We need a driverless high-lift truck for pallets. Customers with small plants want to move pallets between the floor, conveyors and racks without giving up aisle space. It carries 800 kg with the load's centre 600 mm from the fork heel, and serves stations up to 1,100 mm high, getting there from the floor within 15 seconds. The pallets are Euro pallets, 1,200 x 800 x 144 mm to EN 13698-1. They are always taken from the 800 mm end, where the two openings are 227.5 mm wide and 100 mm high. There's no room to manoeuvre, so it has to drive sideways and turn on the spot, and do at least 1.2 m/s.

Keep it under 1,800 mm long, 900 mm wide and 2,200 mm high. Many of these floors are mezzanines, so it must stay under 600 kg empty. They are indoor concrete, and one corner of the truck may stand 4 mm out of level with the rest. People walk around it, so ISO 3691-4 applies. If control fails at full speed with a full load, it must stop within 1 m of the brakes closing. If the power goes with a load up, the load stays up, even overnight, and someone must be able to let it down and tow the truck away. It charges itself between jobs from contacts in the floor.

Reckon on two shifts, 4,000 hours a year, 15 pallets an hour, for five years. We'll build about 150 a year. I'd like parts and assembly at or below 25,000 euros each, so please be careful with anything that needs expensive tooling. How it's made and who supplies it is up to you.

## Design

**What the pallet leaves room for**

The payload weighs 7,850 N. Whatever enters the pallet must fit an opening 227.5 wide and 100 high, so the lowered forks lie with their tops at 95 mm. To serve 1,100 mm, the forks must pass 1,200 mm, plus sag and clearance.

A counterbalanced truck is the first option. The load's moment about the heel is 800 x 0.6 = 480 kg m, so a 600 kg truck needs its centre of mass 0.8 m ahead of the heel just to balance. The length limit leaves only 0.6 m of body there. Legs outside the pallet also fail: 900 mm of width leaves 50 mm a side for leg, wheel and clearance.

So two legs enter the pallet under the forks. They are 205 mm wide at the tips, with about 11 mm to spare each side, and the load sits between the axles.

**Drives under a lowered fork**

The wheelbase is 1,280 mm. The rear drives take 895/1,280 of the payload, 5.5 kN, and roughly 1 kN of truck: about 1.6 kN on each of four wheels.

The fork's top plate is 8 mm thick, so a drive must end below 87 mm. A 70 mm wheel leaves no height for a steering motor over it. Instead each unit has two separately driven wheels, 104 mm apart, in a flat turntable. Their difference in speed steers it. Ninety degrees each way gives every heading, and stop pins allow 120.

Each wheel motor gives 0.42 N m through two 17:54 gear stages, 10.09 to 1, or 4 N m at the wheel. Eight wheels push with 8 x 4/0.035 = 914 N. Rolling at an assumed 2 % takes 260 N and accelerating 1,330 kg at 0.4 m/s2 takes 530 N. Swivelling a laden unit at standstill is harder: an estimated 7 N m a wheel for a second, above the rating but below the 11.4 N m peak.

The swivel bearing is rated at 17 kN and carries 3.3 kN. Two 8 mm pins let the gear case rock, so both wheels share the load.

**Four corners on an uneven floor**

On a rigid frame, one corner 4 mm out would unload a drive when the truck is empty. The front units therefore hang on a beam with a central pivot. It swings 0.8 degrees each way, or 5 mm across the 372 mm rear track. Four polyurethane springs stay pressed throughout and need 98 N m at full swing. The price is that the tower follows the rear wheels' tilt.

**One mast and a hanging screw**

A telescopic mast would save height we don't need. With the forks at 1,390 mm, the carriage tops out at 1,910, so one fixed mast fits.

A hydraulic ram could lift, but it creeps as its seals leak, and the load must stay up overnight. A 32 x 10 ball screw with brakes holds. Payload and carriage (estimated at 100 kg) weigh 8.8 kN, which asks 14 N m of the screw. The 4.1 N m servo and 5:1 gearbox give 20 N m before losses. At 3,000 rpm that lifts 100 mm/s.

The screw hangs from its top bearings, whose seat swings on crossed pins, so a slightly crooked weldment doesn't bend it. The carriage only rests on the nut. If the forks land on something, the nut can drop 18 mm away, and control stops the lift at 3.

**Taking the load back to the floor**

The payload acts 737 mm behind the screw: 5.8 kN m, and the carriage adds an estimated 0.3. Rollers 330 mm apart turn that into about 9.2 kN each, against a 48 kN rating. Each mast channel takes half the moment, about 90 MPa. Above its foot the mast bends by about 0.01 rad, dropping the raised fork tips by some 13 mm. That is the cost of a slim mast.

The forks are folded from 8 mm S355, with about 115 MPa just behind the heel ribs. The heel weld's toe is estimated at 146 MPa and needs a load test. A leg's root sees 3,250 N x 1,075 mm over about 49,000 mm3, or 71 MPa.

**Tooling for 150 trucks**

The cost aim rules out most dies. Frame and covers are sawn or laser-cut, folded and welded. The mast is a sawn channel with ground tracks rather than a specially rolled profile. The head's ASA shells are printed.

Four identical drives make 600 housings a year, enough for one sand-casting pattern in ductile iron. Milling each from a solid 272 x 199 x 72 mm block would start with 30 kg of steel. Polyurethane tyres are injection-moulded onto steel hubs: 1,200 a year justify that mould. Gear cases are milled aluminium; pinion shafts and gears are case-hardened 16MnCr5.

Motors, bearings, screw, sensors, controls and the 48 V, 60 Ah battery are bought.

**Seeing, stopping and losing power**

Two safety scanners look out over the legs and under the carried pallet. Their fields meet about 120 mm ahead of the truck and, with the forks raised, a few hundred behind the fork tips, so blind areas remain. Someone standing there could be struck, so before release a pressure-sensitive bumper must guard the front, and a further safety sensor the area behind the forks at every fork height. The sensor's place and the bumper's give, which adds length, have to be worked out. Above 300 mm of fork height, or with the fields muted, control limits the truck to 0.3 m/s and 0.3 m/s2.

Each wheel motor has a 0.8 N m brake that closes without current. Eight give 8 x 0.8 x 10.09/0.035 = 1,845 N, which stops 1,330 kg from 1.4 m/s in 0.7 m. The screw has its own 22 N m brake, besides the motor's. A key unit with an inlet for a rescue battery frees the wheels, or frees the lift while its motor is shorted to slow the descent.

Flat ribbons wound like a clock spring feed each turntable without slip rings. Rear drive cables run inside the legs, and an energy chain follows the carriage.

**Building and servicing it**

The rear drives go into the welded base first, then the front beam. The carriage and screw enter the mast from below, and the mast is lowered between the cheeks, shimmed and bolted. Electrics, battery and covers follow. On the finished truck, the roller eccentrics level the forks.

The battery slides out through the front door. With a drive's lid off and four pin screws out, its gear case drops out for tyres or brakes once its leads are unplugged. At the front, the scanner and slot liner above the drive must come off first.

**Check against the brief**

The model doesn't yet include the changes needed before release: it still lacks the front bumper and the safety sensor for the area behind the forks, and still stands on the 70 mm wheels.

- Payload, 800 kg at 600 mm: met for static strength by calculation, with at most 146 MPa in forks, mast and legs against the 355 MPa yield of S355; to be load-tested.
- Euro pallet entry: met on a level floor, with 5 mm above the lowered forks and about 11 mm beside the legs. With a corner 4 mm out, the tilt can use up those 5 mm, so there it's missed. Before release, smaller wheels must set the whole truck lower; how much has to be worked out against floor clearance, tyre wear and speed, then to be tested.
- Station height, 1,100 mm: met where the legs, 85 mm high, can run in under the station; the forks reach 1,390 against the 1,200 needed, which leaves ample room for sag.
- Lift time: met; even the full 1,295 mm takes about 13 s of the 15 allowed.
- Speed: met, 1.4 m/s against 1.2, with the forks no higher than 300 mm and the scanners' fields active.
- Sideways travel and turning on the spot: met by swivel range; standing torque to be tested.
- Size: met without the front bumper, 1,639 mm long over screw heads, 800 wide, 1,988 high, against 1,800, 900 and 2,200; the bumper may add up to 160 mm of length.
- Mass: 530 kg planned; to be weighed.
- Floor 4 mm out: met for the wheels, which follow 5 mm, but not for pallet entry.
- Brake stop within 1 m: 0.7 m calculated; to be tested.
- Load held without power: met, 22 N m against 14 on the screw brake alone.
- Lowering and towing without power: provided, given a rescue battery; the estimated 10 mm/s descent is to be tested.
- Self-charging: contacts sit 14 mm above the floor; docking, and the battery's charge at 15 pallets an hour, are to be tested.
- Five years: met by calculation for the lift's screw and top bearings. 300,000 full laden lifts and lowerings make 78 million screw turns. The screw's rated life is (47.1/8.8)^3 = 153 million; the top bearings, at about 112 million, are the shorter-lived. Tyre wear, the wheel drives' gears and bearings, and the fatigue of the fork's heel welds are to be tested.
- ISO 3691-4: not met while the blind areas remain; then to be tested, including tilt with the load raised.
- Cost: not costed; before release, parts and assembly must be priced against the 25,000 euros a truck. Repeated drives, folded sheet, ground channel and few moulds serve it.
- Volume, 150 a year: the chosen processes suit it.

design.py (build123d, millimetres) builds the pieces and their assembly, and ends with product, the parts list, where each made piece names the folder of its shop programs. Its other words: bodies: what moves as one, the first standing still; joins: how the copies of a body hold; joints: a tree, each at 0 in the pose drawn; stops: copies that meet at the end of a range; couples: gears, screws, belts and cables; rolls: how it runs on the floor; cables: drawn only; order: each copy with the way it comes from, and how far; show: about six seconds of the product at work; along: threaded on before the wire is fixed; bends: pressed aside as the other moves; carries: the load of its use; yearly: how many are made in a year; spec: the ratings, loads, sizes and flows of such a product; drives: what moves each axis; tools: tool points with their payload. Part 1 of 6:

FILE: design.py
"""Driverless high-lift stacker, 800 kg: a tower on two legs, four twin-wheel drive units and a ball-screw lift.

x = 0 is the fork heel, +x the front of the tower, +y its left side, z = 0 the floor.
Frame pieces and covers are drawn in that frame, those of the carriage from the top of the forks,
those of a drive unit about its swivel axis, and shafts along their own z.
"""

import math
from functools import cache

from build123d import *


# ---------------------------------------------------------------- the outside
FRONT, REAR, HALF_WIDTH, HEIGHT = 435, 88, 400, 1988
SLOPE = 22  # of shoulder, hem, roof and head
RISE = math.tan(math.radians(SLOPE))
SHOULDER_Z, HEM_Z = 1312, 213  # top and bottom of the green covers, at the front
DOOR_Y, CORNER_Y, CORNER_X = 216, 262, 318  # door opening; the cut corner from front to side
GREEN_X, STEP_X, STEP_Z = 243, 155, 520  # rear edge of a green cover, above and below its step
SIDE_Y, REAR_CUT = 398, 22  # face of the dark covers; their cut rear corner
VENT_X, VENT_Y = 262, 362  # the side cover leans in behind the green one and lets air in
LENS_H, LENS_Y, LENS_WALL = 100, 352, 3
SKIRT_Z, BUMPER_Z, SLOT_FRONT_Z, SLOT_SIDE_Z, SLOT_Y = 325, 80, 127, 173, 158
SKIRT_CORNER = ((385, 385), (372, SIDE_Y))
CLEARANCE = 15  # of legs and bumpers over the floor
GUARD_Y, GUARD_T, GUARD_W = 90, 8, 14
DOOR_Z0, DOOR_Z1, DOOR_DEEP, DOOR_GAP = 212, 1228, 18, 2.5
UPPER_X, UPPER_FRONT_Y, UPPER_Y, UPPER_SEAM_X = 372, 187, 294, 271
UPPER_CORNER = ((282, 280), (278, 291))
ROOF_Z, ROOF_X = 1828, 201  # the roof is level up to ROOF_X
FLAP_X, FLAP_Z = 149, 1574
CHIN_X, CHIN_Z, NOSE_Z0, NOSE_Z1 = 325, 1855, 1919, 1930
POST_X, BAND_Y, BAND_Z, BROW_Z = 122, 250, 1896, 1942  # the recess in each side of the head
NECK = ((205, 225), (262, 140), (245, 55))
HEAD_WALL, HEAD_OPEN_Y, BACK_Y, TAPE = 4, 200, 240, 0.15
MARKER_L, MARKER_H, MARKER_Z = 58, 19, 1968
COVER_T, PANEL_T, SKIRT_T, SEAM = 1.5, 2, 3, 1
COVER_R, GREEN_R = 2, 3  # inside radii of the covers' bends
INNER = REAR + PANEL_T  # rear face of the frame

# ---------------------------------------------------------------- forks and carriage
FORK_L, FORK_W, FORK_H, FORK_Y = 1200, 205, 70, 186
FORK_T, FORK_R = 8, 12
TIP_H, TIP_X, TIP_RAMP = 34, -870, 42  # the flanges are cut back over the drive units
TAPER_L, TAPER_T, TAPER_Y, TAPER_W = 80, 25, 68, (22.5, 10)  # the tips taper, to find the pallet's openings
FORK_LOW, FORK_HIGH, FORK_Z = 95, 1390, 235
TRIP, OVERRUN = 2, 15  # so far past the top the limit switch trips, and the buffers are met; a stop takes 9
CARRIAGE_X, CARRIAGE_H, PLATE_T, PLATE_H = 70, 520, 12, 421
RIB_T, RIB_PLAY = 15, 0.5  # an outer rib's head passes over the plate with that play
EYE_X, EYE_Z, EYE_D = 54, 494, 18
RELIEF_X, RELIEF_ZS = 42, (310, 412)  # the recess in the rear edge of an outer rib
ARM_Y, ARM_T, ARM_Z0, ARM_Z1 = 220, 15, -10, 391
ROLLER_D, ROLLER_W, ROLLER_Y, STUD_D, STUD_COLLAR, STUD_THREAD = 70.1, 23, 242, 35, 50, 24
ROLLER_ZS, ROLLER_LEAN = (25, 355), 0.3
THROW, ECCENTRIC_D, ECCENTRIC_FLANGE = 1.5, 42, (54, 6)  # each stud sits in an eccentric: the four set the fork tips by 10 up or down and 6 to either side
SPANNER_PITCH, SPANNER_HOLE = 42, (5, 3)  # for a face spanner
BEAM_T, BEAM_TOP, NUT_PLATE_T, NUT_PLATE_Y = 6, 65, 20, 120
NUT_SEAT, NUT_FLOAT, KEEPER_L = 20, 1.5, 60  # the carriage only rests on its nut, and can lift off by 18
KEEPER_SUNK = 10  # the keepers hold the nut from turning, so their shoulders stand in reamed holes
NUT_ROCKER, CROWN_R, CROWN_H = (62, 76, NUT_SEAT), 100, 1
CHAIN_X, CHAIN_YS, CHAIN_Z, CHAIN_D, CHAIN_L = 192, (95, 205), 300, 16, 1080  # energy chain
JUNCTION_Z, PALLET_SENSOR_Z, TRUNK_Y, TRUNK_Z = 250, 18, 213, 395  # a pallet's boards lie from 0 to 44 on the forks, and from 5 to 49 as they enter
LASER_X, HEEL_HOLE_X, HEEL_HOLE_Y = -1165, 45, 72

# ---------------------------------------------------------------- base
REAR_X, FRONT_X, FRONT_Y = -985, 295, 270  # swivel axes
RAIL_Y, RAIL_W, RAIL_H, SUNK, SUNK_D, LEG_T = 70, 20, 35, 8.5, 13.5, 6
SHIM, MAST_SHIM = 1, 2  # beside each tongue and roller, and each foot of the mast; picked in steps of 0.25 to suit the weldments
RAIL_TOP = CLEARANCE + RAIL_H
SPINE_Z, SPINE_FOOT, SPINE_R, JOINT_X, RAIL_JOINT = 77, 82, 9, -822, -750
FRAME_T = 12
MAST_W, MAST_H, MAST_T, MAST_Y, MAST_Z0, MAST_Z1 = 90, 40, 10, 278, 91, 1816
TRACK = 70.8
MAST_X = INNER + MAST_W / 2
MAST_FRONT = INNER + MAST_W
ROLLERS = [(MAST_X + s * ROLLER_LEAN, z) for s, z in zip((1, -1), ROLLER_ZS)]  # the load presses the lower pair forward and the upper pair back
DECK_Z = 210  # top of the deck
UNDER_DECK = DECK_Z - FRAME_T
FACE_X = FRONT - SKIRT_T  # face of the front plate
CHEEK_X, CHEEK_Z, CHEEK_T, FOOT_T, EAR_PLATE_T = 255, 450, 20, 20, 15
CHEEK_IN, CHEEK_Y = MAST_Y + MAST_SHIM, MAST_Y + MAST_SHIM + CHEEK_T  # inner and outer face of a cheek
WEB_Y, WEB_T = 125, 15
PIVOT_Z, PIVOT_D, BUSH_D, BAR_H, AXLE_SWING = 50, 20, 23, 60, 0.8  # the swing takes a floor that is out by 5 across the rear units
BUFFER_D, BUFFER_H, LOW_BUFFER_H, BUFFER_STUD = 40, 30, 60, 12
SWING_GAP, STOP_SHIM = 2, (8, 14, 2)  # over the level axle bars, set with shim rings of 0 to 4 under the stop bolts
SPRING_H, SPRING_PITCH = 40, 80  # four springs of 100 N/mm, pressed in by 5.7; the swing asks 98 N m of them, and the empty truck's rear units give 200
SCANNER_X, SCANNER_Y, SCANNER_Z = 305, 343, 94
SCANNER_TURN, SCANNER_PITCH = 68, 64  # each is turned outward, so that its blind 85 degrees lie in the frame
PLUG_NOTCH = (250, 282, 135)  # in a slot's liner, for the scanner's plug: from x, to x, down to z
LEG_CABLE_Y, LEG_CABLE_Z, RISER_X, RISER_Y, CHARGE_Y = 152, 48, 216, 185, 42  # cable ways
FRAME_GROMMET, FORK_GROMMET = (35, 28, FRAME_T), (10, 7, FORK_T)  # hole, bore, plate
CONTACT_X, CONTACT_L, CONTACT_W, CONTACT_T, CONTACT_Z = 406, 60, 20, 6, 14
INSULATOR_L, INSULATOR_W, INSULATOR_H = 160, 28, 15
CONTACT_SLEEVE, COVER_SPACER = (6, 8, INSULATOR_H), (6, 10, SPINE_Z - LEG_T - RAIL_TOP)  # tubes: bore, outside, length
BATTERY_X, BATTERY, BATTERY_FOOT, HANDLE = 325, (170, 330, 400), 30, (120, 30, 10)

# ---------------------------------------------------------------- drive unit
WHEEL_D, WHEEL_W, WHEEL_Y, CROWN, TYRE_EDGE = 70, 36, 34, 0.5, 2
HUB_D, HUB_BORE, HUB_WEB, HUB_END_D, HUB_HOLE = 58, 49, 5, 46, 16
HUB_GROOVE_D, HUB_GROOVES = 56, ((42, 46), (58, 62))  # they key the tyre
FLANGE_D, FLANGE_T, FLANGE_PITCH, COLLAR_D = 40, 6, 29, 22
AXLE_Z = WHEEL_D / 2
MODULE, PINION_TEETH, GEAR_TEETH, GEAR_W, BACKLASH = 0.8, 17, 54, 10, 0.06
STAGE = GEAR_TEETH / PINION_TEETH
LAY_X = MODULE * (PINION_TEETH + GEAR_TEETH) / 2
MOTOR_X = 2 * LAY_X
CASE_R, CASE_Y, WALL_Y, GEAR_COVER_T = 27, 27, 3.5, 6
COVER_Y = CASE_Y + GEAR_COVER_T
FIRST_Y, FINAL_Y, SMALL_BEARING_Y = 4.5, 15.5, 26  # where each begins along its shaft
AXLE_BEARINGS, SHOULDER_BORE, BOSS_D, BOSS_Y = {"6002": 29, "6203": 51}, 29, 47, 63  # the outer one bears 1280 N of a wheel's 1625: 20,000 h
GEAR_BORE, NECK_D, TAIL_OUT, TAIL_FLAT = 10, 11, 8, 2.5
TIGHT, SNUG, SLIDING = 0.02, 0.006, 0.01  # interference of pins and gears, and of bearings; play round an outer ring
LEAD_IN, END_FLOAT, WAVE_H = 0.8, 0.2, 0.6  # of the bores, more than the air gap; of a layshaft; the wave washer on a motor's bearing
STATOR_D, STATOR_L, STATOR_BORE, WINDING_H, ROTOR_BORE, AIR_GAP, STATOR_Y = 50, 14, 35, 4, 26, 0.6, 8.5
SEAL, SEAL_SPARE, SEAL_WAY = (16, 24, 5), 0.3, 18  # shaft, seat and width of the seal between gears and motor; under it; the hole through its shoulder
NOSE_Y, NOSE_CONE, FILLER_Y = 4, (2.5, 0.9), 15  # end of the rotor hub's nose, and its lead-in; the plug by which the gears are greased
BRAKE_D, BRAKE_H, BRAKE_SUNK, ENCODER_H, END_PITCH = 36, 18, 3, 7, 29
END_CAP_BORE, END_CAP_WALL, END_CAP_LOBE, SCRAPE_GAP, END_CAP_NOTCH = BRAKE_D + 1, 1.5, 8, 1.5, (3, 5)
END_CAP_PITCH, END_CAP_ANGLES = 46, (65, -142)
END_CAPS = {"Brake cap": (-1, 20), "Encoder cap": (1, 15)}  # end of the gear cover, height
COVER_SCREWS = ((-20.5, 21.5), (-20.5, -21.5), (MOTOR_X, 14), (MOTOR_X, -14))
COVER_DOWELS = ((-29, 20.5), (MOTOR_X + 10, -10))
COVER_THREAD, DOWEL_DEEP = 12, 7
LEAD_X, LEAD_W, LEAD_DEEP = -34, 14, 5  # notch for the motor's leads
LEAD_SEAL_W, LEAD_SEAL_H, LEAD_SEAL_T = 14.6, 6, 2.5  # the cover squeezes it by a sixth
ROCK_Z, ROCK_D, ROCK_FLAT, ROCK_ENDS, ROCK = 68, 8, 3, 9, 2
ROCK_BUSH, BUSH_PLAY = (ROCK_D, 10, 12), 0.03  # a laden unit presses each bush with 17 MPa
LUG_X0, LUG_X1, LUG_FOOT, LUG_Y, LUG_Z = 44, 58, 64, 9, 75.3
SWIVEL_BORE, SWIVEL_OD, SWIVEL_W, SWIVEL_BALL, SWIVEL_TOP = 152.4, 171.45, 12.7, 4.76, 78
SWIVEL_Z, SWIVEL_SEAT = SWIVEL_TOP - SWIVEL_W, SWIVEL_OD + 0.04
TABLE_D, TABLE_Z, WHEEL_ROOF, LUG_ROOF = 158, 63.2, 73, 76  # the turntable is closed over the wheels
CUP_D, CUP_Z, BAY_D, MAGNET, MAGNET_SUNK = 60, 65, 8, (6, 2.5), 0.5  # the ribbon's spiral lies in the cup
GUIDE_W, GUIDE_END, GUIDE_GAP, GUIDE_PITCH, DUCT, SWIVEL_ENCODER = 30, 88, 0.5, 23, (14, 2.3), (16, 10)
SWIVEL_RANGE, STOP_PIN, STOP_DEEP = 120, (6, 10), 6.5  # each way; with wheels that run both ways, 90 gives every heading
STOP_R = (GUIDE_W + STOP_PIN[0]) / 2 / math.sin(math.radians(135 - SWIVEL_RANGE))
RING_T, RING_BORE, GROOVE_D, GROOVE_W = 2, 165, 175, 2.1
HOUSING_X0, HOUSING_X1, HOUSING_Y, HOUSING_TOP_Y, HOUSING_CUT = -112, 100, 99.5, 91, 40
HOUSING_Z0, LEDGE_Z, HOUSING_Z1, CHAMBER_D, CHAMBER_Z, LIP_D = 10, 57, 82, 190, 49, 165
HOUSING_BEVEL = 3.5  # on its two top edges, 3 clear of the bends of the lowered fork
ARCH_L, ARCH_H, ARCH_R, ARCH_DEEP = 80, 7, 5.5, 15
TONGUE_X, TONGUE_Y, TONGUE_ROOT, OUTLET_W, OUTLET_X, OUTLET_Z = 160, RAIL_Y - SHIM, 7.5, GUIDE_W + 2, 89, 62
DRAFT, CAST_STOCK = 1.1, 2.5
LID_T, LID_Y, LID_PITCH = 3, 84, 72
TONGUE_XS, TONGUE_DZ, TONGUE_PIN = (118, 135, 152), 7.3, (8, 36)  # two rows of holes in each side: a pull dowel at opposite corners, and four screws
PULL_THREAD, PULL_DEEP, PIN_PLAY = 5, 8, 0.03  # DIN 7979; the dowel is tight in the tongue and slides in the bar
NOSE_HOLES = [(-60, 21 + 13 * k) for k in range(3)]
PLUG_HOLES = [(131, 40), (131, -40)]

# ---------------------------------------------------------------- mast and lift
YOKE_ZS, YOKE_T, YOKE_X0, YOKE_X1, POST_X0, POST_W, POST_T = (722, 1232), 10, 205, 255, 400, 28, 8
TOP_YOKE_Z, TOP_YOKE_T, CAP_T, CAP_Y = 1742, 8, 10, 80
TUBE_H, TUBE_T, BRACKET_Z, BRACKET_T, BRACKET_Y = 100, 4, 1500, 20, 135
EAR_X, EAR_OVER = 281, 10
SCREW_X, SCREW_D, LEAD, SCREW_Z, JOURNAL_D, DRIVE_D = 137, 32, 10, 42, 25, 20
SEAT_Z = BRACKET_Z + BRACKET_T  # the screw hangs in its bearings from here
JOURNAL_L, THREAD_L, TAIL_L, LONG_KEY, THRUST_BEARINGS = 70, 24, 23, 45, 3
GIMBAL_Z, GIMBAL_GAP, GIMBAL_BUSH, GIMBAL_PIN = SEAT_Z - 14, 0.5, (14, 16, 12), (12, 13.5)  # the pins' axes; beside each bush; the pin's pressed end
SEAT, SEAT_PILOT, SEAT_RELIEF, SEAT_HOLE = (65, 72, 28), 3, (44, 1), 35  # the block under the bearings
GIMBAL_RING, RING_WINDOW = (90, 110, 25), (SEAT[0] + 2 * GIMBAL_GAP, SEAT[1] + 4)
HANGER_W, HANGER_L, HANGER_T, HANGER_EAR, HANGER_PITCH, HANGER_UNDER = 36, 74, 20, 15, 58, 14
HANGER_Y, GIMBAL_ROOM = GIMBAL_RING[1] / 2 + GIMBAL_GAP, 2
LOCK_NUT_D, LOCK_NUT_H, LOCK_NUT_FLATS = 44, 20, 36
NUT_D, NUT_L, NUT_FLANGE, NUT_FLANGE_T, NUT_FLAT, NUT_PITCH = 50, 90, 80, 12, 62, 65
CATCH_L, CATCH_GAP, CATCH_PIN = 25, 2, (4, 8, 41)
NUT_ANGLES = (45, 90, 135, 225, 270, 315)
BLOCK, BLOCK_PITCH, BLOCK_HOLE, FOOT_HOLE = (76, 96, 20), (52, 74), 10, 60
CAP_PITCH, CAP_H, CAP_SEAT, CAP_SHOULDER = 68, 58, 36, 40
SCREW_BRAKE_D, SCREW_BRAKE_H, SCREW_BRAKE_PITCH, SCREW_BRAKE_ANGLES = 80, 32, 72, (20, 110, 200, 290)
FOOT_Z = FORK_LOW + NUT_SEAT - LOW_BUFFER_H  # top of the screw's foot plate
COUPLING_D, COUPLING_HUB, COUPLING_GAP, SPIDER = 55, 30, 18, (28, 9, 14)
BELL_D, BELL_BORE, BELL_TOP, BELL_HOLE, BELL_SLOT_ANGLE = 90, 82, 8, 10, 45
DRIVE_Z, BRAKE_Z, BELL_Z = SEAT_Z + JOURNAL_L, SEAT_Z + CAP_H, SEAT_Z + CAP_SHOULDER
COUPLING_Z = (BRAKE_Z + SCREW_BRAKE_H, BRAKE_Z + SCREW_BRAKE_H + 2 * COUPLING_HUB + COUPLING_GAP)
GEARBOX_Z = COUPLING_Z[1] + BELL_TOP + 2
GEARBOX_D, GEARBOX_L, GEARBOX_PILOT, GEARBOX_PITCH, REDUCTION = 80, 90, 50, 70, 5
SERVO_L, SERVO_PITCH, SERVO_SHAFT = 185, 90, 19
LOW_BUFFER_Y, TOP_BUFFER, WIRE_Y, TOP_SWITCH_Y, LOW_SWITCH = 68, (172, 90), -105, 105, (70, 120)
SWITCH_GAP, TUBE_GROMMET = 2, (20, 15, TUBE_T)
REAR_COVER_Y, REAR_SCREW_Y, JOGGLE_Y, JOGGLE, JOGGLE_ANGLE, JOGGLE_R = 204, 120, 140, 5, 20, 8
GUIDE_SLOT, COVER_SCREW = (15, 7.3), (7, 2, 7, 11, 2.7)  # DIN 923 M5: the shoulder across and long, the thread, the head across and high
FAN_X, FAN_Y, FAN_SIZE, FAN_H, FAN_PITCH = 310, 290, 80, 25, 71.5

# ---------------------------------------------------------------- doors and fittings
HINGE, UPPER_HINGE = (426, 201.5), (274, 270.5)  # pivots
HINGE_D, HINGE_L, HINGE_THREAD = 6, 10, 9.5  # shoulder screw ISO 7379
DOOR_SWING, UPPER_SWING = 120, 62  # a check cord holds each door there
CORD_LUG, CORD_HOLE = (16, 16, 3), 5
CORDS = {"door": ((FRONT - COVER_T, 80, 1200), (382, -126, YOKE_ZS[1] + YOKE_T)), "display door": ((UPPER_X - COVER_T, 150, 1700), (243, 150, TOP_YOKE_Z + TOP_YOKE_T))}  # lug, and hole in the yoke
LOCK, UPPER_LOCK = (-166, 761), (-160, 1532)  # y, z
LOCK_D, LOCK_FLAT, LOCK_L, CAM_L, CAM_W, CAM_T, CAM_SQUARE = 19, 16, 20, 45, 16, 2, 7
LUG_T = 4
LUG_ZS = (BRACKET_Z + EAR_OVER + 1.6, TOP_YOKE_Z - LUG_T - 1)
DISPLAY, SCREEN, DISPLAY_BOX, DISPLAY_Z, SCREEN_Z = (276, 406, 5), (160, 290), (190, 320, 30), 1549, 1535
SPOT, SPOT_Z = (84, 46), 1270
NAV_X, NAV_W, NAV_BODY, NAV_HOOD, NAV_BACK, NAV_NOSE = 303, 60, 56, 48, (54, 100), (40, 42)
SHIELD_X, SHIELD_ZS, SHIELD_SCREW = 272, (1812, 1850), (265, 1836)  # the bright sheet round the back of the navigation scanner
CAMERA, CAMERA_BODY, CAMERA_PITCH, CAMERA_X = (78, 32, 2), (54, 26, 22), 66, 226
ANTENNA_X, ANTENNA_D, ANTENNA_H, ANTENNA_SUNK, TOP_EYE_X, TOP_EYE = 281, 100, 9, 7, 350, (24, 40, 6)
BUTTON_HOLE = 22.3  # IEC 60947-5-1
STOP_AT, BUTTON_AT, KEY_AT = (208, 325), (323, 325), (362, 282)  # x, y on the shoulder
LAMP_BOARD, LAMP_PITCH, LAMP_X, LAMP_Y = (100, 40), 90, 176, 372
BOARD_T = 1.6

# ---------------------------------------------------------------- electrical plate
PANEL_X, PANEL_THICK, PANEL_Y, PANEL_TAB = YOKE_X1, 6, 212, 90
PANEL_FACE = PANEL_X + PANEL_THICK
BOARD, BOARD_AT, BOARD_INSET, SPACER_H = (100, 80), (158, 1030), 5, 8
BOARD_INPUT, BOARD_OUTPUTS, LAMP_INPUT = (0, -30), [(13 * k - 39, 26) for k in range(7)], (-36, 0)
UNITS = {  # width, height, depth; places as y, z
    "Dual servo drive": ((96, 110, 45), [(-159, 820), (-53, 820), (53, 820), (159, 820)]),
    "Lift servo drive": ((84, 110, 60), [(-166, 985)]),
    "Contactor": ((44, 64, 56), [(-96, 1012), (-46, 1012)]),
    "Drive fuse": ((44, 34, 30), [(-96, 926)]),
    "Converter fuse": ((44, 34, 30), [(-46, 926)]),
    "Main fuse": ((28, 80, 35), [(-4, 985)]),
    "Converter": ((76, 110, 45), [(56, 985)]),
    "Computer": ((150, 110, 55), [(-135, 1145)]),
    "Safety controller": ((150, 110, 75), [(23, 1145)]),
    "Ethernet switch": ((48, 110, 65), [(130, 1145)]),
    "Wi-Fi unit": ((44, 110, 50), [(184, 1145)]),
    "Inertial sensor": ((40, 24, 20), [(4, 903)]),
    "Brake release": ((48, 24, 50), [(130, 917)]),
    "Shorting contactor": ((44, 64, 56), [(182, 937)]),
}
EAR_H, EAR_T = 14, 2

# ---------------------------------------------------------------- standard parts
PITCH = {3: 0.5, 4: 0.7, 5: 0.8, 6: 1, 8: 1.25, 12: 1, 16: 2}
FREE = {3: 3.4, 4: 4.5, 5: 5.5, 6: 6.6, 8: 9, 16: 18.5}  # clearance holes, ISO 273
KEY_AF = {3: 2.5, 4: 3, 5: 4, 6: 5, 8: 6}
CAP_HEAD = {3: 5.5, 4: 7, 5: 8.5, 6: 10, 8: 13}
HEXAGON_HEAD = {8: (13, 5.3), 16: (24, 10)}
BUTTON_HEAD = {3: (5.7, 1.65), 4: (7.6, 2.2), 5: (9.5, 2.75), 6: (10.5, 3.3)}
TAPPING_HEAD = {2.9: (5.5, 2.4), 4.2: (8, 3.1)}
SINK = 2.24  # head of a countersunk screw over its thread, ISO 10642
BEARINGS = {"696": (6, 15, 5), "6002": (15, 32, 9), "6203": (17, 40, 12), "2205": (25, 52, 18), "7205": (25, 52, 15)}
RING_NUT, STOP_DISC, CIRCLIP, AXLE_CLIP = (22, 29, 6), (22.3, 40, 1), (23.9, 30, 1.2), (14.3, 19, 1)  # bore, outside, height
WASHER_M16, HEAVY_M6 = (17, 30, 3), (6.4, 17, 3)
KEYS = {3: (8, 1.8, 1.4), 6: (25, 3.5, 2.8)}  # DIN 6885: length, depth in shaft and hub

X, Y, Z = Vector(1, 0, 0), Vector(0, 1, 0), Vector(0, 0, 1)
SIDES, CORNERS = (1, -1), (45, 135, 225, 315)
CUT, KEEP = Mode.SUBTRACT, Mode.INTERSECT
LOW, HIGH = (Align.CENTER, Align.CENTER, Align.MIN), (Align.CENTER, Align.CENTER, Align.MAX)
DOWNHILL = Vector(1, 0, -RISE).normalized()
UPWARD = DOWNHILL.cross(Y)  # square to the slope


def shoulder_z(x):
    return SHOULDER_Z + (FRONT - x) * RISE


def hem_z(x):
    return HEM_Z + (FRONT - x) * RISE


def roof_z(x):
    return ROOF_Z - max(x - ROOF_X, 0) * RISE


def crown_z(x):
    return NOSE_Z1 + (UPPER_X - x) * RISE


# ================================================================ features
def at(point, axis=Z, across=None):
    """A place whose z looks along axis: out of a face, or from a screw's shank to its head."""
    axis = Vector(axis)
    return Location(Plane(Vector(point), across or (X if abs(axis.X) < 1e-6 else Y if abs(axis.Y) < 1e-6 else Z), axis))


def axis_of(place):
    return Plane(place).z_dir


def left(places):
    return [p for p in places if p.position.Y > 0]


def ring_of(pitch, angles):
    return [(pitch / 2 * math.cos(math.radians(a)), pitch / 2 * math.sin(math.radians(a))) for a in angles]


def both(half):
    """A whole outline from its half on +y."""
    return [*half, *[(p[0], -p[1], *p[2:]) for p in half[::-1]]]


def outline(*corners):
    """A sketch through corners (u, v) or (u, v, radius)."""
    with BuildSketch() as sketch:
        Polygon(*[c[:2] for c in corners], align=None)
        for radius in {c[2] for c in corners if len(c) > 2}:
            spots = [Vector(c[:2]) for c in corners if c[2:] == (radius,)]
            fillet([v for v in sketch.vertices() if any((Vector(v) - s).length < 1e-4 for s in spots)], radius)
    return sketch.sketch


def window(u0, u1, v0, v1, radius=0):
    corner = (radius,) if radius else ()
    return outline((u0, v0, *corner), (u1, v0, *corner), (u1, v1, *corner), (u0, v1, *corner))


def centred(width, height, radius=0, u=0, v=0):
    return window(u - width / 2, u + width / 2, v - height / 2, v + height / 2, radius)


def discs(diameter, *centres):
    with BuildSketch() as sketch:
        with Locations(*(centres or [(0, 0)])):
            Circle(diameter / 2)
    return sketch.sketch


def hexagon(across_flats):
    with BuildSketch() as sketch:
        RegularPolygon(across_flats / 2, 6, major_radius=False)
    return sketch.sketch


def stadium(length, width):
    with BuildSketch() as sketch:
        SlotOverall(length, width)
    return sketch.sketch


def along(plane, sketch, start, end, mode=Mode.ADD):
    """Extrudes a sketch on that plane from one offset to the other."""
    plane = Plane(plane) if isinstance(plane, Location) else plane
    extrude(sketch.moved(plane.offset(start).location), amount=abs(end - start), dir=plane.z_dir * math.copysign(1, end - start), mode=mode)


def along_x(sketch, x0, x1, mode=Mode.ADD):
    along(Plane.YZ, sketch, x0, x1, mode)


def along_y(sketch, y0, y1, mode=Mode.ADD):
    along(Plane.XZ, sketch, -y0, -y1, mode)


def along_z(sketch, z0, z1, mode=Mode.ADD):
    along(Plane.XY, sketch, z0, z1, mode)


def spin(*corners, mode=Mode.ADD, place=Location()):
    """Revolves the half section (radius, z) about z."""
    revolve(outline(*corners).moved(place * Plane.XZ.location), Axis(place.position, axis_of(place)), mode=mode)


def drill(places, diameter, depth, start=0):
    with Locations(*[p * Pos(0, 0, -start) for p in places]):
        Cylinder(diameter / 2, depth, align=HIGH, mode=CUT)


def drill_point(diameter):
    return diameter / 2 / math.tan(math.radians(59))


def blind(places, diameter, depth, start=0):
    """A hole that ends in the point of a 118 degree drill."""
    drill(places, diameter, depth, start)
    with Locations(*[p * Pos(0, 0, -start - depth) for p in places]):
        Cone(0, diameter / 2, drill_point(diameter), align=HIGH, mode=CUT)


def core_of(thread):
    return round(thread - PITCH[thread] + 0.01, 1)


def tap(places, thread, depth, start=0):
    """A blind thread, and its core hole two pitches deeper."""
    blind(places, core_of(thread), depth + 2 * PITCH[thread], start)
    drill(places, thread, depth, start)


def countersink(places, thread, depth):
    drill(places, FREE[thread], depth)
    with Locations(*places):
        Cone(0, SINK * thread / 2, SINK * thread / 2, align=HIGH, mode=CUT)


def lead_in(places, diameter, size=LEAD_IN):
    with Locations(*places):
        Cone(diameter / 2, diameter / 2 + size, size, align=HIGH, mode=CUT)


def keyway(width, bore, z0, z1):
    """The slot in a hub, toward +x."""
    along_z(window(0, bore / 2 + KEYS[width][2], -width / 2, width / 2), z0, z1, CUT)


def key_place(width, shaft, z):
    return at((shaft / 2 - KEYS[width][1], 0, z), X, Z)


def key_seat(width, shaft, z, length=None):
    along(key_place(width, shaft, z), stadium(length or KEYS[width][0], width), 0, shaft, CUT)


def fold(corners, thickness, radius, plane=Plane.XY):
    """Sheet that is bent about lines square to the plane. Each corner is (u, v, low, high): a point of the face
    that has the metal on its left, and how far the sheet reaches along the bend there."""
    up = plane.z_dir
    points = [plane.from_local_coords(c[:2]) for c in corners]
    ways = [(b - a).normalized() for a, b in zip(points, points[1:])]
    turns = [0, *[math.atan2(a.cross(b).dot(up), a.dot(b)) for a, b in zip(ways, ways[1:])], 0]
    reach = [radius + thickness if turn > 0 else -radius for turn in turns]
    setback = [r * math.tan(turn / 2) for r, turn in zip(reach, turns)]
    quad = lambda *p: Face(Wire.make_polygon(p))
    for k, way in enumerate(ways):
        a, b, inward = points[k] + way * setback[k], points[k + 1] - way * setback[k + 1], up.cross(way)
        (low0, high0), (low1, high1) = corners[k][2:], corners[k + 1][2:]
        low, high = b + up * low1, b + up * high1
        extrude(quad(a + up * low0, low, high, a + up * high0), amount=thickness, dir=inward)
        if abs(turn := turns[k + 1]) > 1e-6:
            revolve(quad(low, low + inward * thickness, high + inward * thickness, high), Axis(b + inward * reach[k + 1], up * math.copysign(1, turn)), abs(math.degrees(turn)))


def inset(corners, by):
    """The corners of an anticlockwise outline, moved inward."""
    points, out = [Vector(c[:2]) for c in corners], []
    for k, point in enumerate(points):
        a, b = Z.cross((point - points[k - 1]).normalized()), Z.cross((points[(k + 1) % len(points)] - point).normalized())
        moved = point + (a + b) * (by / (1 + a.dot(b)))
        out.append((moved.X, moved.Y))
    return out


def between(a, b, share):
    return tuple(p + (q - p) * share for p, q in zip(a, b))


def on_slope(*corners):
    """An outline in plan, stretched as it lies on a slope whose own x = 0 is the product's."""
    return outline(*[(c[0] / DOWNHILL.X, *c[1:]) for c in corners])


def slope_plane(height_at_heel):
    return Plane((0, 0, height_at_heel), DOWNHILL, UPWARD)


def other_hand(part):
    with BuildPart() as hand:
        mirror(part, about=Plane.XZ)
    return hand.part


def tooth_outline(teeth):
    """Involute teeth at 20 degrees, one of them on +x."""
    pitch, involute = MODULE * teeth / 2, lambda angle: math.tan(angle) - angle
    base, tip, root = pitch * math.cos(math.radians(20)), pitch + MODULE, pitch - 1.25 * MODULE
    half = lambda r: (math.pi * MODULE / 2 - BACKLASH) / (2 * pitch) + involute(math.radians(20)) - involute(math.acos(min(base / r, 1)))
    polar = lambda r, angle: (r * math.cos(angle), r * math.sin(angle))
    radii, step = (root, (root + tip) / 2, tip), 2 * math.pi / teeth
    with BuildSketch() as sketch:
        with BuildLine():
            for k in range(teeth):
                rising, falling = ([polar(r, k * step + side * half(r)) for r in radii] for side in (-1, 1))
                ThreePointArc(*rising)
                Line(rising[-1], falling[-1])
                ThreePointArc(*falling[::-1])
                Line(falling[0], polar(root, (k + 1) * step - half(root)))
        make_face()
    return sketch.sketch


# ================================================================ where the screws sit; each place is the face under a head
def pair(x, y, z, axis):
    """A place on the left and its mirror image."""
    return [at((x, s * y, z), (axis.X, s * axis.Y, axis.Z)) for s in SIDES]


def pairs(*rows):
    return [place for row in rows for place in pair(*row)]


WEB_LINE = MAST_Y - MAST_T / 2  # covers are screwed into the channel's web, clear of the rollers
SIDE_X = INNER - COVER_T
MAST_BOLTS = pairs(*[(220, CHEEK_Y, 235 + 47 * k, Y) for k in range(5)])  # class 10.9 on bare faces: they grip 6 kN m a side, twice the load's moment
LINER_SCREWS = pairs(*[(x, CHEEK_Y + PANEL_T, 112, Y) for x in (108, 185, 235)])
APRON_SCREWS = pairs((FRONT, 196, 188, X))
SKIRT_SCREWS = pairs((FRONT, 229, 188, X), (FRONT, 229, 148, X))
SKIRT_REAR_SCREWS = pairs(*[(INNER - SKIRT_T, CHEEK_IN + CHEEK_T / 2, z, -X) for z in (200, 300)])
SIDE_SCREWS = pairs(*[(SIDE_X, WEB_LINE, z, -X) for z in (480, 780, 1080, 1340)])
FLAP_SCREWS = pairs(*[(SIDE_X, WEB_LINE, z, -X) for z in (1480, 1550)])
UPPER_SCREWS = pairs(*[(SIDE_X, WEB_LINE, z, -X) for z in (1595, 1700, 1800)])
GREEN_SCREWS = pairs(*[(410, DOOR_Y, z, -Y) for z in (300, 580, 860, 1140)])
REAR_SCREWS = pair(SIDE_X, REAR_SCREW_Y, MAST_Z1 + CAP_T / 2, -X)  # the rear cover hangs from these, and slides on the next four
BRACKET_GUIDES = pair(INNER, REAR_SCREW_Y, BRACKET_Z + BRACKET_T / 2, -X)
FOOT_GUIDES = pair(INNER, 66, FOOT_Z - FRAME_T / 2, -X)
SHOULDER_SCREWS = pairs(*[(x, MAST_Y + PANEL_T, round(shoulder_z(x)) - 26, Y) for x in (112, 160)])
FASCIA_SCREWS = pairs((405, 150, YOKE_ZS[1] - PANEL_T, -Z))
HEAD_SCREWS = pairs((112, 190, MAST_Z1, -Z), (190, 110, MAST_Z1, -Z))
BACK_SCREWS = pairs(*[(REAR, 220, z, -X) for z in (1870, 1965)])
LENS_SCREWS = pairs(*[(SIDE_X, 335, z, -X) for z in (1380, 1420)])
SCANNERS = [Pos(SCANNER_X, s * SCANNER_Y, 0) * Rot(0, 0, s * SCANNER_TURN) for s in SIDES]
SCANNER_SCREWS = [place * Pos(s * SCANNER_PITCH / 2, 0, DECK_Z) for place in SCANNERS for s in SIDES]
BATTERY_SCREWS = pairs(*[(BATTERY_X + dx, (BATTERY[1] + BATTERY_FOOT) / 2, DECK_Z + 4, Z) for dx in (-55, 40)])
INSULATOR_SCREWS = pairs((FACE_X, 72, CONTACT_Z + CONTACT_T + INSULATOR_H / 2, X))
CONTACT_SCREWS = pairs(*[(CONTACT_X, CHARGE_Y + dy, CONTACT_Z, -Z) for dy in (-17, 17)])
PANEL_SCREWS = pairs(*[(PANEL_FACE, PANEL_TAB - 15, z + YOKE_T / 2, X) for z in YOKE_ZS])
FAN_SCREWS = pairs(*[(FAN_X + d * FAN_PITCH / 2, FAN_Y - d * FAN_PITCH / 2, YOKE_ZS[0] + YOKE_T + FAN_H, Z) for d in SIDES])
NAV_SCREWS = pairs((NAV_X, 20, TOP_YOKE_Z, -Z))
SHIELD_SCREWS = pair(SHIELD_SCREW[0], NAV_W / 2 + COVER_T, SHIELD_SCREW[1], Y)
BLOCK_SCREWS = pairs(*[(SCREW_X + s * BLOCK_PITCH[0] / 2, BLOCK_PITCH[1] / 2, FOOT_Z - FRAME_T - BLOCK[2], -Z) for s in SIDES])
CAP_SCREWS = [at((SCREW_X + x, y, SEAT_Z + CAP_SEAT)) for x, y in ring_of(CAP_PITCH, CORNERS)]
SEAT_PINS = [at((SCREW_X + s * SEAT[0] / 2, 0, GIMBAL_Z), X * s) for s in SIDES]  # each at the pin's shoulder
RING_PINS = pair(SCREW_X, GIMBAL_RING[1] / 2, GIMBAL_Z, Y)
RING_BORES = [at((SCREW_X + s * GIMBAL_RING[0] / 2, 0, GIMBAL_Z), X * s) for s in SIDES]
HANGER_BORE = at((SCREW_X, HANGER_Y + HANGER_T, GIMBAL_Z), Y)
HANGER_SCREWS = pairs(*[(SCREW_X + s * HANGER_PITCH / 2, HANGER_Y + HANGER_T / 2, SEAT_Z + HANGER_EAR, Z) for s in SIDES])
SCREW_BRAKE_SCREWS = [at((SCREW_X + x, y, BRAKE_Z + SCREW_BRAKE_H)) for x, y in ring_of(SCREW_BRAKE_PITCH, SCREW_BRAKE_ANGLES)]
BELL_SCREWS = [at((SCREW_X + x, y, (BELL_Z + BRAKE_Z) / 2), (x, y, 0), Z) for x, y in ring_of(BELL_D, (-90, 0, 90))]
BELL_KEY_HOLE = at((SCREW_X + BELL_D / 2, 0, COUPLING_Z[1] - 10), X)  # for the key of the hub's set screw
BRAKE_LEAD_Z = BRAKE_Z + SCREW_BRAKE_H / 2
GEARBOX_SCREWS = [at((SCREW_X + x, y, GEARBOX_Z - BELL_TOP), -Z) for x, y in ring_of(GEARBOX_PITCH, CORNERS)]
SERVO_SCREWS = [at((SCREW_X + x, y, GEARBOX_Z + GEARBOX_L + 10)) for x, y in ring_of(SERVO_PITCH, CORNERS)]
WIRE_SCREWS = [at((SCREW_X + dx, WIRE_Y, SEAT_Z + 4)) for dx in (-36, 36)]
KEEPERS = [at((SCREW_X + x, y, NUT_SEAT), -Z) for x, y in ring_of(NUT_PITCH, CORNERS)]
LASER_SCREWS = [at((LASER_X + dx, 0, 0)) for dx in (-12, 12)]
HEEL_HOLES = [Pos(HEEL_HOLE_X, s * HEEL_HOLE_Y, 0) for s in SIDES]
DISPLAY_SCREWS = pairs(*[(UPPER_X - COVER_T, 118, DISPLAY_Z + dz, -X) for dz in (-170, 170)])
SPOT_SCREWS = pairs((FRONT + 2, SPOT[0] / 2 - 5, SPOT_Z, X))
BOARD_SCREWS = [at((PANEL_FACE + SPACER_H + BOARD_T, BOARD_AT[0] + a * (BOARD[0] / 2 - BOARD_INSET), BOARD_AT[1] + b * (BOARD[1] / 2 - BOARD_INSET)), X) for a in SIDES for b in SIDES]
CAM_SCREW = at((0, 0, -LOCK_L - 0.2 - CAM_T), -Z)
PIVOT_SCREW = at((FACE_X - FRAME_T / 2, 0, CLEARANCE), -Z)
DECK_GROMMETS = pairs(*[(RISER_X, y, DECK_Z, Z) for y in (RISER_Y, CHARGE_Y)])
LEG_GROMMETS = pair(MAST_FRONT + FRAME_T, LEG_CABLE_Y, LEG_CABLE_Z, X)
LOW_BUFFERS = pair(SCREW_X, LOW_BUFFER_Y, FOOT_Z, Z)
TOP_BUFFERS = pair(*TOP_BUFFER, BRACKET_Z, -Z)
WEB_Z = CLEARANCE + BAR_H + SWING_GAP + HEXAGON_HEAD[8][1] + STOP_SHIM[2]  # the lower edge of a web
AXLE_SPRINGS = pairs(*[(FRONT_X + s * SPRING_PITCH / 2, WEB_Y + WEB_T / 2, WEB_Z, -Z) for s in SIDES])
AXLE_STOPS = pairs(*[(FRONT_X + s * (RAIL_Y + RAIL_W / 2), WEB_Y + WEB_T / 2, WEB_Z, -Z) for s in SIDES])
NUT_ROOM = NUT_FLAT + 2 * NUT_FLOAT
BEAM_X = (SCREW_X - NUT_ROOM / 2 - BEAM_T, SCREW_X + NUT_ROOM / 2)  # rear faces of the nut beam's two webs
TOP_SWITCH = at((BEAM_X[1] + BEAM_T + SWITCH_GAP, TOP_SWITCH_Y, FORK_HIGH + TRIP + BEAM_TOP), X)  # the nut beam passes it, and keeps it covered up to the buffers
TOP_SWITCH_PLUG = at((YOKE_X1, TOP_SWITCH_Y, TOP_SWITCH.position.Z), X)
BOTTOM_SWITCH = at((BEAM_X[1] + BEAM_T + SWITCH_GAP, *LOW_SWITCH), X)  # the nut beam passes it, and the forks creep the last 35
DOOR_PIVOTS = [at((*HINGE, DECK_Z)), at((*HINGE, YOKE_ZS[1]), -Z)]
UPPER_PIVOTS = [at((*UPPER_HINGE, BRACKET_Z + EAR_OVER)), at((*UPPER_HINGE, TOP_YOKE_Z), -Z)]
TRUNK_GLAND, CHAIN_GLAND = at((CARRIAGE_X, TRUNK_Y, TRUNK_Z), -X), at((CHAIN_X, CHAIN_YS[1], CHAIN_Z + LUG_T))
SHOULDER = slope_plane(shoulder_z(0))
CHIN = Vector(NOSE_Z0 - CHIN_Z, 0, CHIN_X - UPPER_X).normalized()
BROW = Vector(0, BROW_Z - BAND_Z, BAND_Y - UPPER_Y).normalized()
CHIN_X_Z = between((CHIN_X, CHIN_Z), (UPPER_X, NOSE_Z0), 0.57)
CAMERAS = [*pair(CAMERA_X, (BAND_Y + UPPER_Y) / 2, (BAND_Z + BROW_Z) / 2, BROW), at((CHIN_X_Z[0], 0, CHIN_X_Z[1]), CHIN)]
ANTENNA = at((ANTENNA_X, 0, crown_z(ANTENNA_X)), UPWARD, DOWNHILL)
TOP_EYE_AT = at((TOP_EYE_X, 0, crown_z(TOP_EYE_X)), UPWARD, DOWNHILL)
MARKERS = pair(INNER + MARKER_L / 2 + 2, UPPER_Y, MARKER_Z, Y)
LAMP_BOARDS = [at((LAMP_X, s * (LAMP_Y - BOARD_T), shoulder_z(LAMP_X) - LENS_H / 2), Y * s, DOWNHILL) for s in SIDES]


def on_shoulder(x, y):
    return at((x, y, shoulder_z(x)), UPWARD, DOWNHILL)


def either_end(place, pitch, z=0):
    return [place * Pos(s * pitch / 2, 0, z) for s in SIDES]


def unit_place(y, z):
    return at((PANEL_FACE, y, z), X)


def ear_screws(place, size):
    return [place * Pos(0, s * (size[1] + EAR_H) / 2, EAR_T) for s in SIDES]


JUNCTION_SIZE, PALLET_SENSOR_SIZE = (60, 70, 30), (30, 30, 36)
JUNCTION = at((CARRIAGE_X, 0, JUNCTION_Z), -X)
PALLET_SENSOR = at((CARRIAGE_X, 0, PALLET_SENSOR_Z), -X, Z)
ACROSS = Location(Plane((0, 0, AXLE_Z), X, Y))  # from a drive unit to its shafts: their z is the unit's y
OVER = Rot(0, 180, 0)  # from one wheel's side of the gear case to the other's


def tongue_holes(y, *holes):
    """Each as (column, row); the right side has the left one's pattern upside down, as a rail that is turned over."""
    return [at((TONGUE_XS[column], s * y, CLEARANCE + RAIL_H / 2 + s * row * TONGUE_DZ), Y * s) for s in SIDES for column, row in holes]


def in_rail(places):
    return [Pos(REAR_X, 0, 0) * p for p in left(places)]


def in_axle_bar(places):
    return [Pos(0, s * FRONT_Y, 0) * Rot(0, 0, -90 * s) * p for s in SIDES for p in places if s * p.position.Y > 0]


TONGUE_SCREWS = tongue_holes(RAIL_Y + RAIL_W - SUNK, (0, -1), (1, -1), (1, 1), (2, 1))
TONGUE_PINS = tongue_holes(RAIL_Y + RAIL_W, (0, 1), (2, -1))  # in holes that are reamed from one jig; they carry the wheels' moment, 6 kN each
NOSE_SCREWS = [at((x, s * (HOUSING_Y + SKIRT_T), z), Y * s) for s in SIDES for x, z in NOSE_HOLES]
PLUG_SCREWS = [at((x, y, SPINE_Z)) for x, y in PLUG_HOLES]
LID_SCREWS = [at((a * LID_PITCH, b * LID_PITCH, HOUSING_Z1 + LID_T)) for a in SIDES for b in SIDES]
GUIDE_SCREWS = [at((0, s * GUIDE_PITCH / 2, HOUSING_Z1 + LID_T)) for s in SIDES]
GEAR_COVER_SCREWS = [at((x, y, COVER_Y)) for x, y in COVER_SCREWS]
END_SCREWS = [p for s in SIDES for p in either_end(Pos(s * MOTOR_X, 0, COVER_Y), END_PITCH)]
END_CAP_HOLES = {end: [(end * x, y) for x, y in ring_of(END_CAP_PITCH, END_CAP_ANGLES)] for end in SIDES}
END_CAP_THREADS = [Pos(end * MOTOR_X + x, y, COVER_Y) for end in SIDES for x, y in END_CAP_HOLES[end]]
FILLER = at((LAY_X / 2, CASE_R, FILLER_Y), Y)  # from below, between the two gears
LEAD_SEAL = at((LEAD_X, -CASE_R, CASE_Y - LEAD_DEEP / 2), Y)
WHEEL_SCREWS = [at((x, y, WHEEL_Y + WHEEL_W + HUB_WEB)) for x, y in ring_of(FLANGE_PITCH, CORNERS)]
ROCK_X, ROCK_L = LUG_X0 - ROCK_ENDS, LUG_X1 - LUG_X0 + 2 * ROCK_ENDS
ROCK_PINS = [at((s * ROCK_X, 0, ROCK_Z), X * s, Z) for s in SIDES]
ROCK_THREADS = [at((ROCK_FLAT, 0, z), X) for z in (ROCK_ENDS / 2, ROCK_L - ROCK_ENDS / 2)]
ROCK_SCREWS = [at((s * (ROCK_X + p.position.Z), 0, SWIVEL_TOP)) for s in SIDES for p in ROCK_THREADS]  # with these four out, the gear case drops out for new tyres
STOP_HOLES = [at((x, y, SWIVEL_TOP)) for x, y in ring_of(2 * STOP_R, CORNERS)]  # two take pins, by the way that the unit is turned


# ================================================================ drive unit
def drafted(sketch, z0, z1, mode=Mode.ADD, outward=False):
    """Extrudes from z0 to z1 with the draft of a sand casting."""
    face = Pos(0, 0, z0) * sketch.faces()[0]
    extrude(face if (z1 - z0) * face.normal_at().Z > 0 else -face, amount=abs(z1 - z0), taper=-DRAFT if outward else DRAFT, mode=mode)

def housing_casting():
    """Parted at the top of the tongue; top, bottom, bore, sides and the sides of the tongue carry stock."""
    nose, side, tongue = HOUSING_X0 + 1, HOUSING_Y + CAST_STOCK, TONGUE_Y + CAST_STOCK
    body = lambda y: [(HOUSING_X1, y, 3), (nose + y - HOUSING_Y + HOUSING_CUT + 0.5, y, 6), (nose, HOUSING_Y - HOUSING_CUT - 0.5, 6)]
    bottom, top = HOUSING_Z0 - CAST_STOCK, HOUSING_Z1 + CAST_STOCK
    with BuildPart() as casting:
        drafted(outline(*both([(TONGUE_X, tongue, 6), (HOUSING_X1, tongue, 6), *body(side)])), RAIL_TOP, bottom)
        drafted(outline(*both(body(side))), RAIL_TOP, LEDGE_Z)
        drafted(outline(*both(body(HOUSING_TOP_Y))), RAIL_TOP, top)  # fits inside the fork
        for s in SIDES:
            bevel = [(HOUSING_TOP_Y - HOUSING_BEVEL - CAST_STOCK, top), (HOUSING_TOP_Y, top), (HOUSING_TOP_Y, HOUSING_Z1 - HOUSING_BEVEL)]
            along_x(outline(*[(s * y, z) for y, z in bevel]), HOUSING_X0, HOUSING_X1, CUT)
        drafted(discs(CHAMBER_D - 2 * CAST_STOCK - 1), RAIL_TOP, bottom, CUT, outward=True)
        drafted(discs(LIP_D - 2 * CAST_STOCK - 1), RAIL_TOP, top, CUT, outward=True)
        for start, floor in ((OUTLET_X - 20, SWIVEL_TOP - 1), (OUTLET_X + 1, OUTLET_Z)):  # the ribbon's way out
            drafted(window(start, HOUSING_X1 + 20, -OUTLET_W / 2, OUTLET_W / 2, 6), floor, top, CUT, outward=True)
    return casting.part


HOUSING_BORE = [(CHAMBER_D / 2, HOUSING_Z0), (CHAMBER_D / 2, CHAMBER_Z), (SWIVEL_SEAT / 2, CHAMBER_Z + (CHAMBER_D - SWIVEL_SEAT) / 2), (SWIVEL_SEAT / 2, SWIVEL_TOP), (LIP_D / 2, SWIVEL_TOP), (LIP_D / 2, HOUSING_Z1)]
SEAT_X = HOUSING_X1 + TONGUE_ROOT - 1  # the tongue is milled from here on


def wheel_arch():
    return centred(ARCH_L, 2 * ARCH_H, ARCH_R, 0, HOUSING_Z0)


def make_drive_housing():
    with BuildPart() as housing:
        add(housing_casting())
        along_z(outline(*both([(TONGUE_X + 1, TONGUE_Y), (SEAT_X, TONGUE_Y), (SEAT_X, HOUSING_Y), (HOUSING_X0, HOUSING_Y)])), HOUSING_Z0, HOUSING_Z1, KEEP)
        spin((0, HOUSING_Z0), *HOUSING_BORE, (0, HOUSING_Z1), mode=CUT)
        along_z(discs(GROOVE_D), SWIVEL_Z - GROOVE_W, SWIVEL_Z, CUT)
        for s in SIDES:
            along_y(wheel_arch(), s * (HOUSING_Y - ARCH_DEEP), s * HOUSING_Y, CUT)
        tap(TONGUE_SCREWS, 8, 16, RAIL_W + SHIM - SUNK)
        blind(TONGUE_PINS, TONGUE_PIN[0] - TIGHT, TONGUE_PIN[1] - RAIL_W + 1, RAIL_W + SHIM)
        tap(NOSE_SCREWS, 4, 11, SKIRT_T)
        tap(PLUG_SCREWS, 5, 11, SPINE_Z - RAIL_TOP)
        tap(LID_SCREWS, 4, 9, LID_T)
    return housing.part


def make_drive_lid():
    with BuildPart() as lid:
        along_z(outline(*both([(HOUSING_X1, LID_Y, 3), (HOUSING_X0 + 30, LID_Y, 6), (HOUSING_X0 + 2, LID_Y - 28, 6)])), HOUSING_Z1, HOUSING_Z1 + LID_T)
        countersink(LID_SCREWS, 4, LID_T)
        countersink(GUIDE_SCREWS, 3, LID_T)
    return lid.part


def make_nose_guard():
    y, cut = HOUSING_Y + SKIRT_T, SKIRT_T * math.tan(math.radians(22.5))
    half = [(-48, y), (HOUSING_X0 + HOUSING_CUT - cut, y), (HOUSING_X0 - SKIRT_T, HOUSING_Y - HOUSING_CUT + cut)]
    with BuildPart() as guard:
        fold([(*c, HOUSING_Z0 + 2, LEDGE_Z) for c in both(half)], SKIRT_T, 3)
        countersink(NOSE_SCREWS, 4, SKIRT_T)  # flush, to slide past the blocks of a pallet
    return guard.part


def make_tongue_shim():
    with BuildPart() as shim:
        along_y(window(HOUSING_X1 + TONGUE_ROOT, TONGUE_X, CLEARANCE, RAIL_TOP), TONGUE_Y, RAIL_Y)
        drill(left(TONGUE_SCREWS + TONGUE_PINS), FREE[8], RAIL_W + SHIM)
    return shim.part


def wheel_pocket():
    """Over one wheel, with room for the leads and their plugs beside it."""
    with BuildSketch() as sketch:
        add(outline((-LUG_X0, 16), (LUG_X0, 16), (LUG_X0, 46), (26, 46), (26, 80), (-26, 80), (-26, 46), (-LUG_X0, 46)))
        Circle(SWIVEL_BORE / 2 - 1.8, mode=KEEP)
        Circle(CUP_D / 2 + 2, mode=CUT)
        fillet(sketch.vertices(), 3.5)
    return sketch.sketch


def lug_pocket():
    return window(LUG_X0 - 0.3, LUG_X1 + 0.3, -LUG_Y - 4.5, LUG_Y + 4.5, 3.5)


def pin_slot():
    return window(ROCK_X - 2.7, ROCK_X + ROCK_L + 2.7, -ROCK_D / 2 - 0.03, ROCK_D / 2 + 0.03, 2.7)


HALF_TURNS, BAYS = (Rot(0, 0, 0), Rot(0, 0, 180)), ring_of(CUP_D + 5, CORNERS)


def turntable_outline():
    seat = (SWIVEL_BORE - 0.06) / 2  # the bearing's thin ring is bonded on
    return [(0, TABLE_Z), (TABLE_D / 2, TABLE_Z), (TABLE_D / 2, SWIVEL_Z), (seat, SWIVEL_Z), (seat, SWIVEL_TOP - 0.5), (seat - 0.5, SWIVEL_TOP), (0, SWIVEL_TOP)]


def make_turntable():
    with BuildPart() as table:
        spin(*turntable_outline())
        along_z(discs(CUP_D), CUP_Z, SWIVEL_TOP, CUT)
        along_z(discs(MAGNET[0] + 0.1), CUP_Z - MAGNET_SUNK, CUP_Z, CUT)
        for turn in HALF_TURNS:
            for pocket, roof in ((wheel_pocket(), WHEEL_ROOF), (lug_pocket(), LUG_ROOF), (pin_slot(), ROCK_Z + ROCK_FLAT)):
                along(turn, pocket, TABLE_Z, roof, CUT)
        along_z(discs(BAY_D, *BAYS), TABLE_Z, WHEEL_ROOF, CUT)  # the leads pass into the cup here and are potted
        countersink(ROCK_SCREWS, 4, SWIVEL_TOP - ROCK_Z)
        blind(STOP_HOLES, STOP_PIN[0] - TIGHT, STOP_DEEP)
    return table.part


ROCK_PIN = (ROCK_D - BUSH_PLAY, 0, ROCK_L)


def make_rocker_pin():
    """Its flats bear on the turntable, so that the screws carry no load."""
    with BuildPart() as pin:
        spin(*shaft_outline(ROCK_PIN, bevel=0.5))
        for z in (0, ROCK_L - ROCK_ENDS):
            along_z(window(ROCK_FLAT, ROCK_D, -ROCK_D, ROCK_D), z, z + ROCK_ENDS, CUT)
        drill(ROCK_THREADS, 4, ROCK_D)
    return pin.part


GUIDE_Z, ARM_UNDER, SWIVEL_ENCODER_Z = CUP_Z + GUIDE_GAP, SWIVEL_TOP + GUIDE_GAP, CUP_Z - MAGNET_SUNK + MAGNET[1] + 1


def guide_outline():
    with BuildSketch() as sketch:
        add([discs(GUIDE_W), window(0, GUIDE_END, -GUIDE_W / 2, GUIDE_W / 2)])
    return sketch.sketch


def guide_slot():
    return window(10.5, 20, -DUCT[0] / 2, DUCT[0] / 2, 2.7)


def make_ribbon_guide():
    """Hangs under the lid, which closes its duct; the ribbon is folded down the slot and wound round the hub. The stop pins meet its arm."""
    with BuildPart() as guide:
        along_z(guide_outline(), ARM_UNDER, HOUSING_Z1)
        along_z(discs(GUIDE_W), GUIDE_Z, ARM_UNDER)
        along_z(window(0, GUIDE_END, -DUCT[0] / 2, DUCT[0] / 2), HOUSING_Z1 - DUCT[1], HOUSING_Z1, CUT)
        along_z(guide_slot(), GUIDE_Z, HOUSING_Z1, CUT)
        along_z(discs(SWIVEL_ENCODER[0] + 0.05), SWIVEL_ENCODER_Z, HOUSING_Z1, CUT)
        along_z(discs(MAGNET[0] + 4), GUIDE_Z, SWIVEL_ENCODER_Z, CUT)
        tap(GUIDE_SCREWS, 3, 8, LID_T)
    return guide.part


SMALL_SEAT, TIGHT_SEAT, STATOR_SEAT = BEARINGS["696"][1] + SLIDING, BEARINGS["696"][1] - 2 * SNUG, STATOR_D + 0.05  # the stator is bonded in
AXLE_SEATS, AXLE_SHOULDER = [BEARINGS[size][1] + SLIDING for size in AXLE_BEARINGS], (AXLE_BEARINGS["6002"] + BEARINGS["6002"][2], AXLE_BEARINGS["6203"])
SMALL_DEEP = SMALL_BEARING_Y + BEARINGS["696"][2] - CASE_Y
COVER_POCKETS = [(-MOTOR_X, SMALL_SEAT, SMALL_DEEP), (LAY_X, TIGHT_SEAT, SMALL_DEEP + END_FLOAT), (MOTOR_X, SMALL_SEAT, SMALL_DEEP + WAVE_H)]  # x, diameter, depth; each bearing is tight on one ring only
GEAR_D, RELIEF_D, RELIEF_DEEP = MODULE * (GEAR_TEETH + 2), 12, 0.5
CASE_POCKETS = [  # x, diameter, floor: for the two gears, the motor's pinion and its way through the wall, the stator and its windings, and the seal
    (0, GEAR_D + 2, WALL_Y), (LAY_X, GEAR_D + 2, WALL_Y), (MOTOR_X, 20, WALL_Y), (MOTOR_X, SEAL_WAY, -WALL_Y), (-MOTOR_X, STATOR_SEAT, STATOR_Y), (-MOTOR_X, STATOR_D - 2, WALL_Y),
    (-MOTOR_X, SEAL[1], WALL_Y - SEAL[2] - SEAL_SPARE),
]


def bearing_pocket(place, seat, depth):
    """The seat of a 696, whose floor touches the outer ring only."""
    drill([place], seat, depth)
    drill([place], RELIEF_D, depth + RELIEF_DEEP)
    lead_in([place], seat)


def case_outline():
    return stadium(2 * (MOTOR_X + CASE_R), 2 * CASE_R)


def lug_outline():
    """The foot runs out along a tangent to the case's round end."""
    top, angle = AXLE_Z - LUG_Z, 2 * math.atan((LUG_FOOT - MOTOR_X) / CASE_R)
    return outline((LUG_X0, top), (LUG_X1, top), (LUG_X1, -CASE_R), (LUG_FOOT, -CASE_R), (MOTOR_X + CASE_R * math.sin(angle), -CASE_R * math.cos(angle)), (LUG_X0, 4 - CASE_R))


def lead_notch():
    return window(LEAD_X - LEAD_W / 2, LEAD_X + LEAD_W / 2, -CASE_R - 8, -2, 3.5)


def make_gear_case():
    """Each of its two gear chambers is filled with 15 g of synthetic EP gear grease, NLGI 0."""
    with BuildPart() as case:
        along_z(case_outline(), -CASE_Y, CASE_Y)
        for side in (Location(), OVER):
            along(side, lug_outline(), -LUG_Y, LUG_Y)
        for side in (Location(), OVER):
            for x, diameter, floor in CASE_POCKETS:
                along(side, discs(diameter, (x, 0)), floor, CASE_Y, CUT)
            along(side, lead_notch(), CASE_Y - LEAD_DEEP, CASE_Y, CUT)
            bearing_pocket(side * Pos(LAY_X, 0, WALL_Y), SMALL_SEAT, BEARINGS["696"][2])
            lead_in([side * Pos(-MOTOR_X, 0, CASE_Y)], STATOR_SEAT, LEAD_IN / 2)
            lead_in([side * Pos(-MOTOR_X, 0, WALL_Y)], SEAL[1], LEAD_IN / 2)
            drill([side * FILLER], 6, CASE_R / 2)
            tap([side * p for p in GEAR_COVER_SCREWS], 4, COVER_THREAD, GEAR_COVER_T)
            blind([side * Pos(x, y, CASE_Y) for x, y in COVER_DOWELS], 4 - TIGHT, DOWEL_DEEP)
        along_x(discs(ROCK_BUSH[1], (AXLE_Z - ROCK_Z, 0)), -LUG_X1, LUG_X1, CUT)
    return case.part


def make_lead_seal():
    """Closes the notch round the motor's flat lead; drawn as it is cut."""
    with BuildPart() as seal:
        along_z(centred(LEAD_SEAL_W, LEAD_SEAL_H), 0, LEAD_SEAL_T)
        along_z(centred(8, 2, 0.9), 0, LEAD_SEAL_T, CUT)
    return seal.part
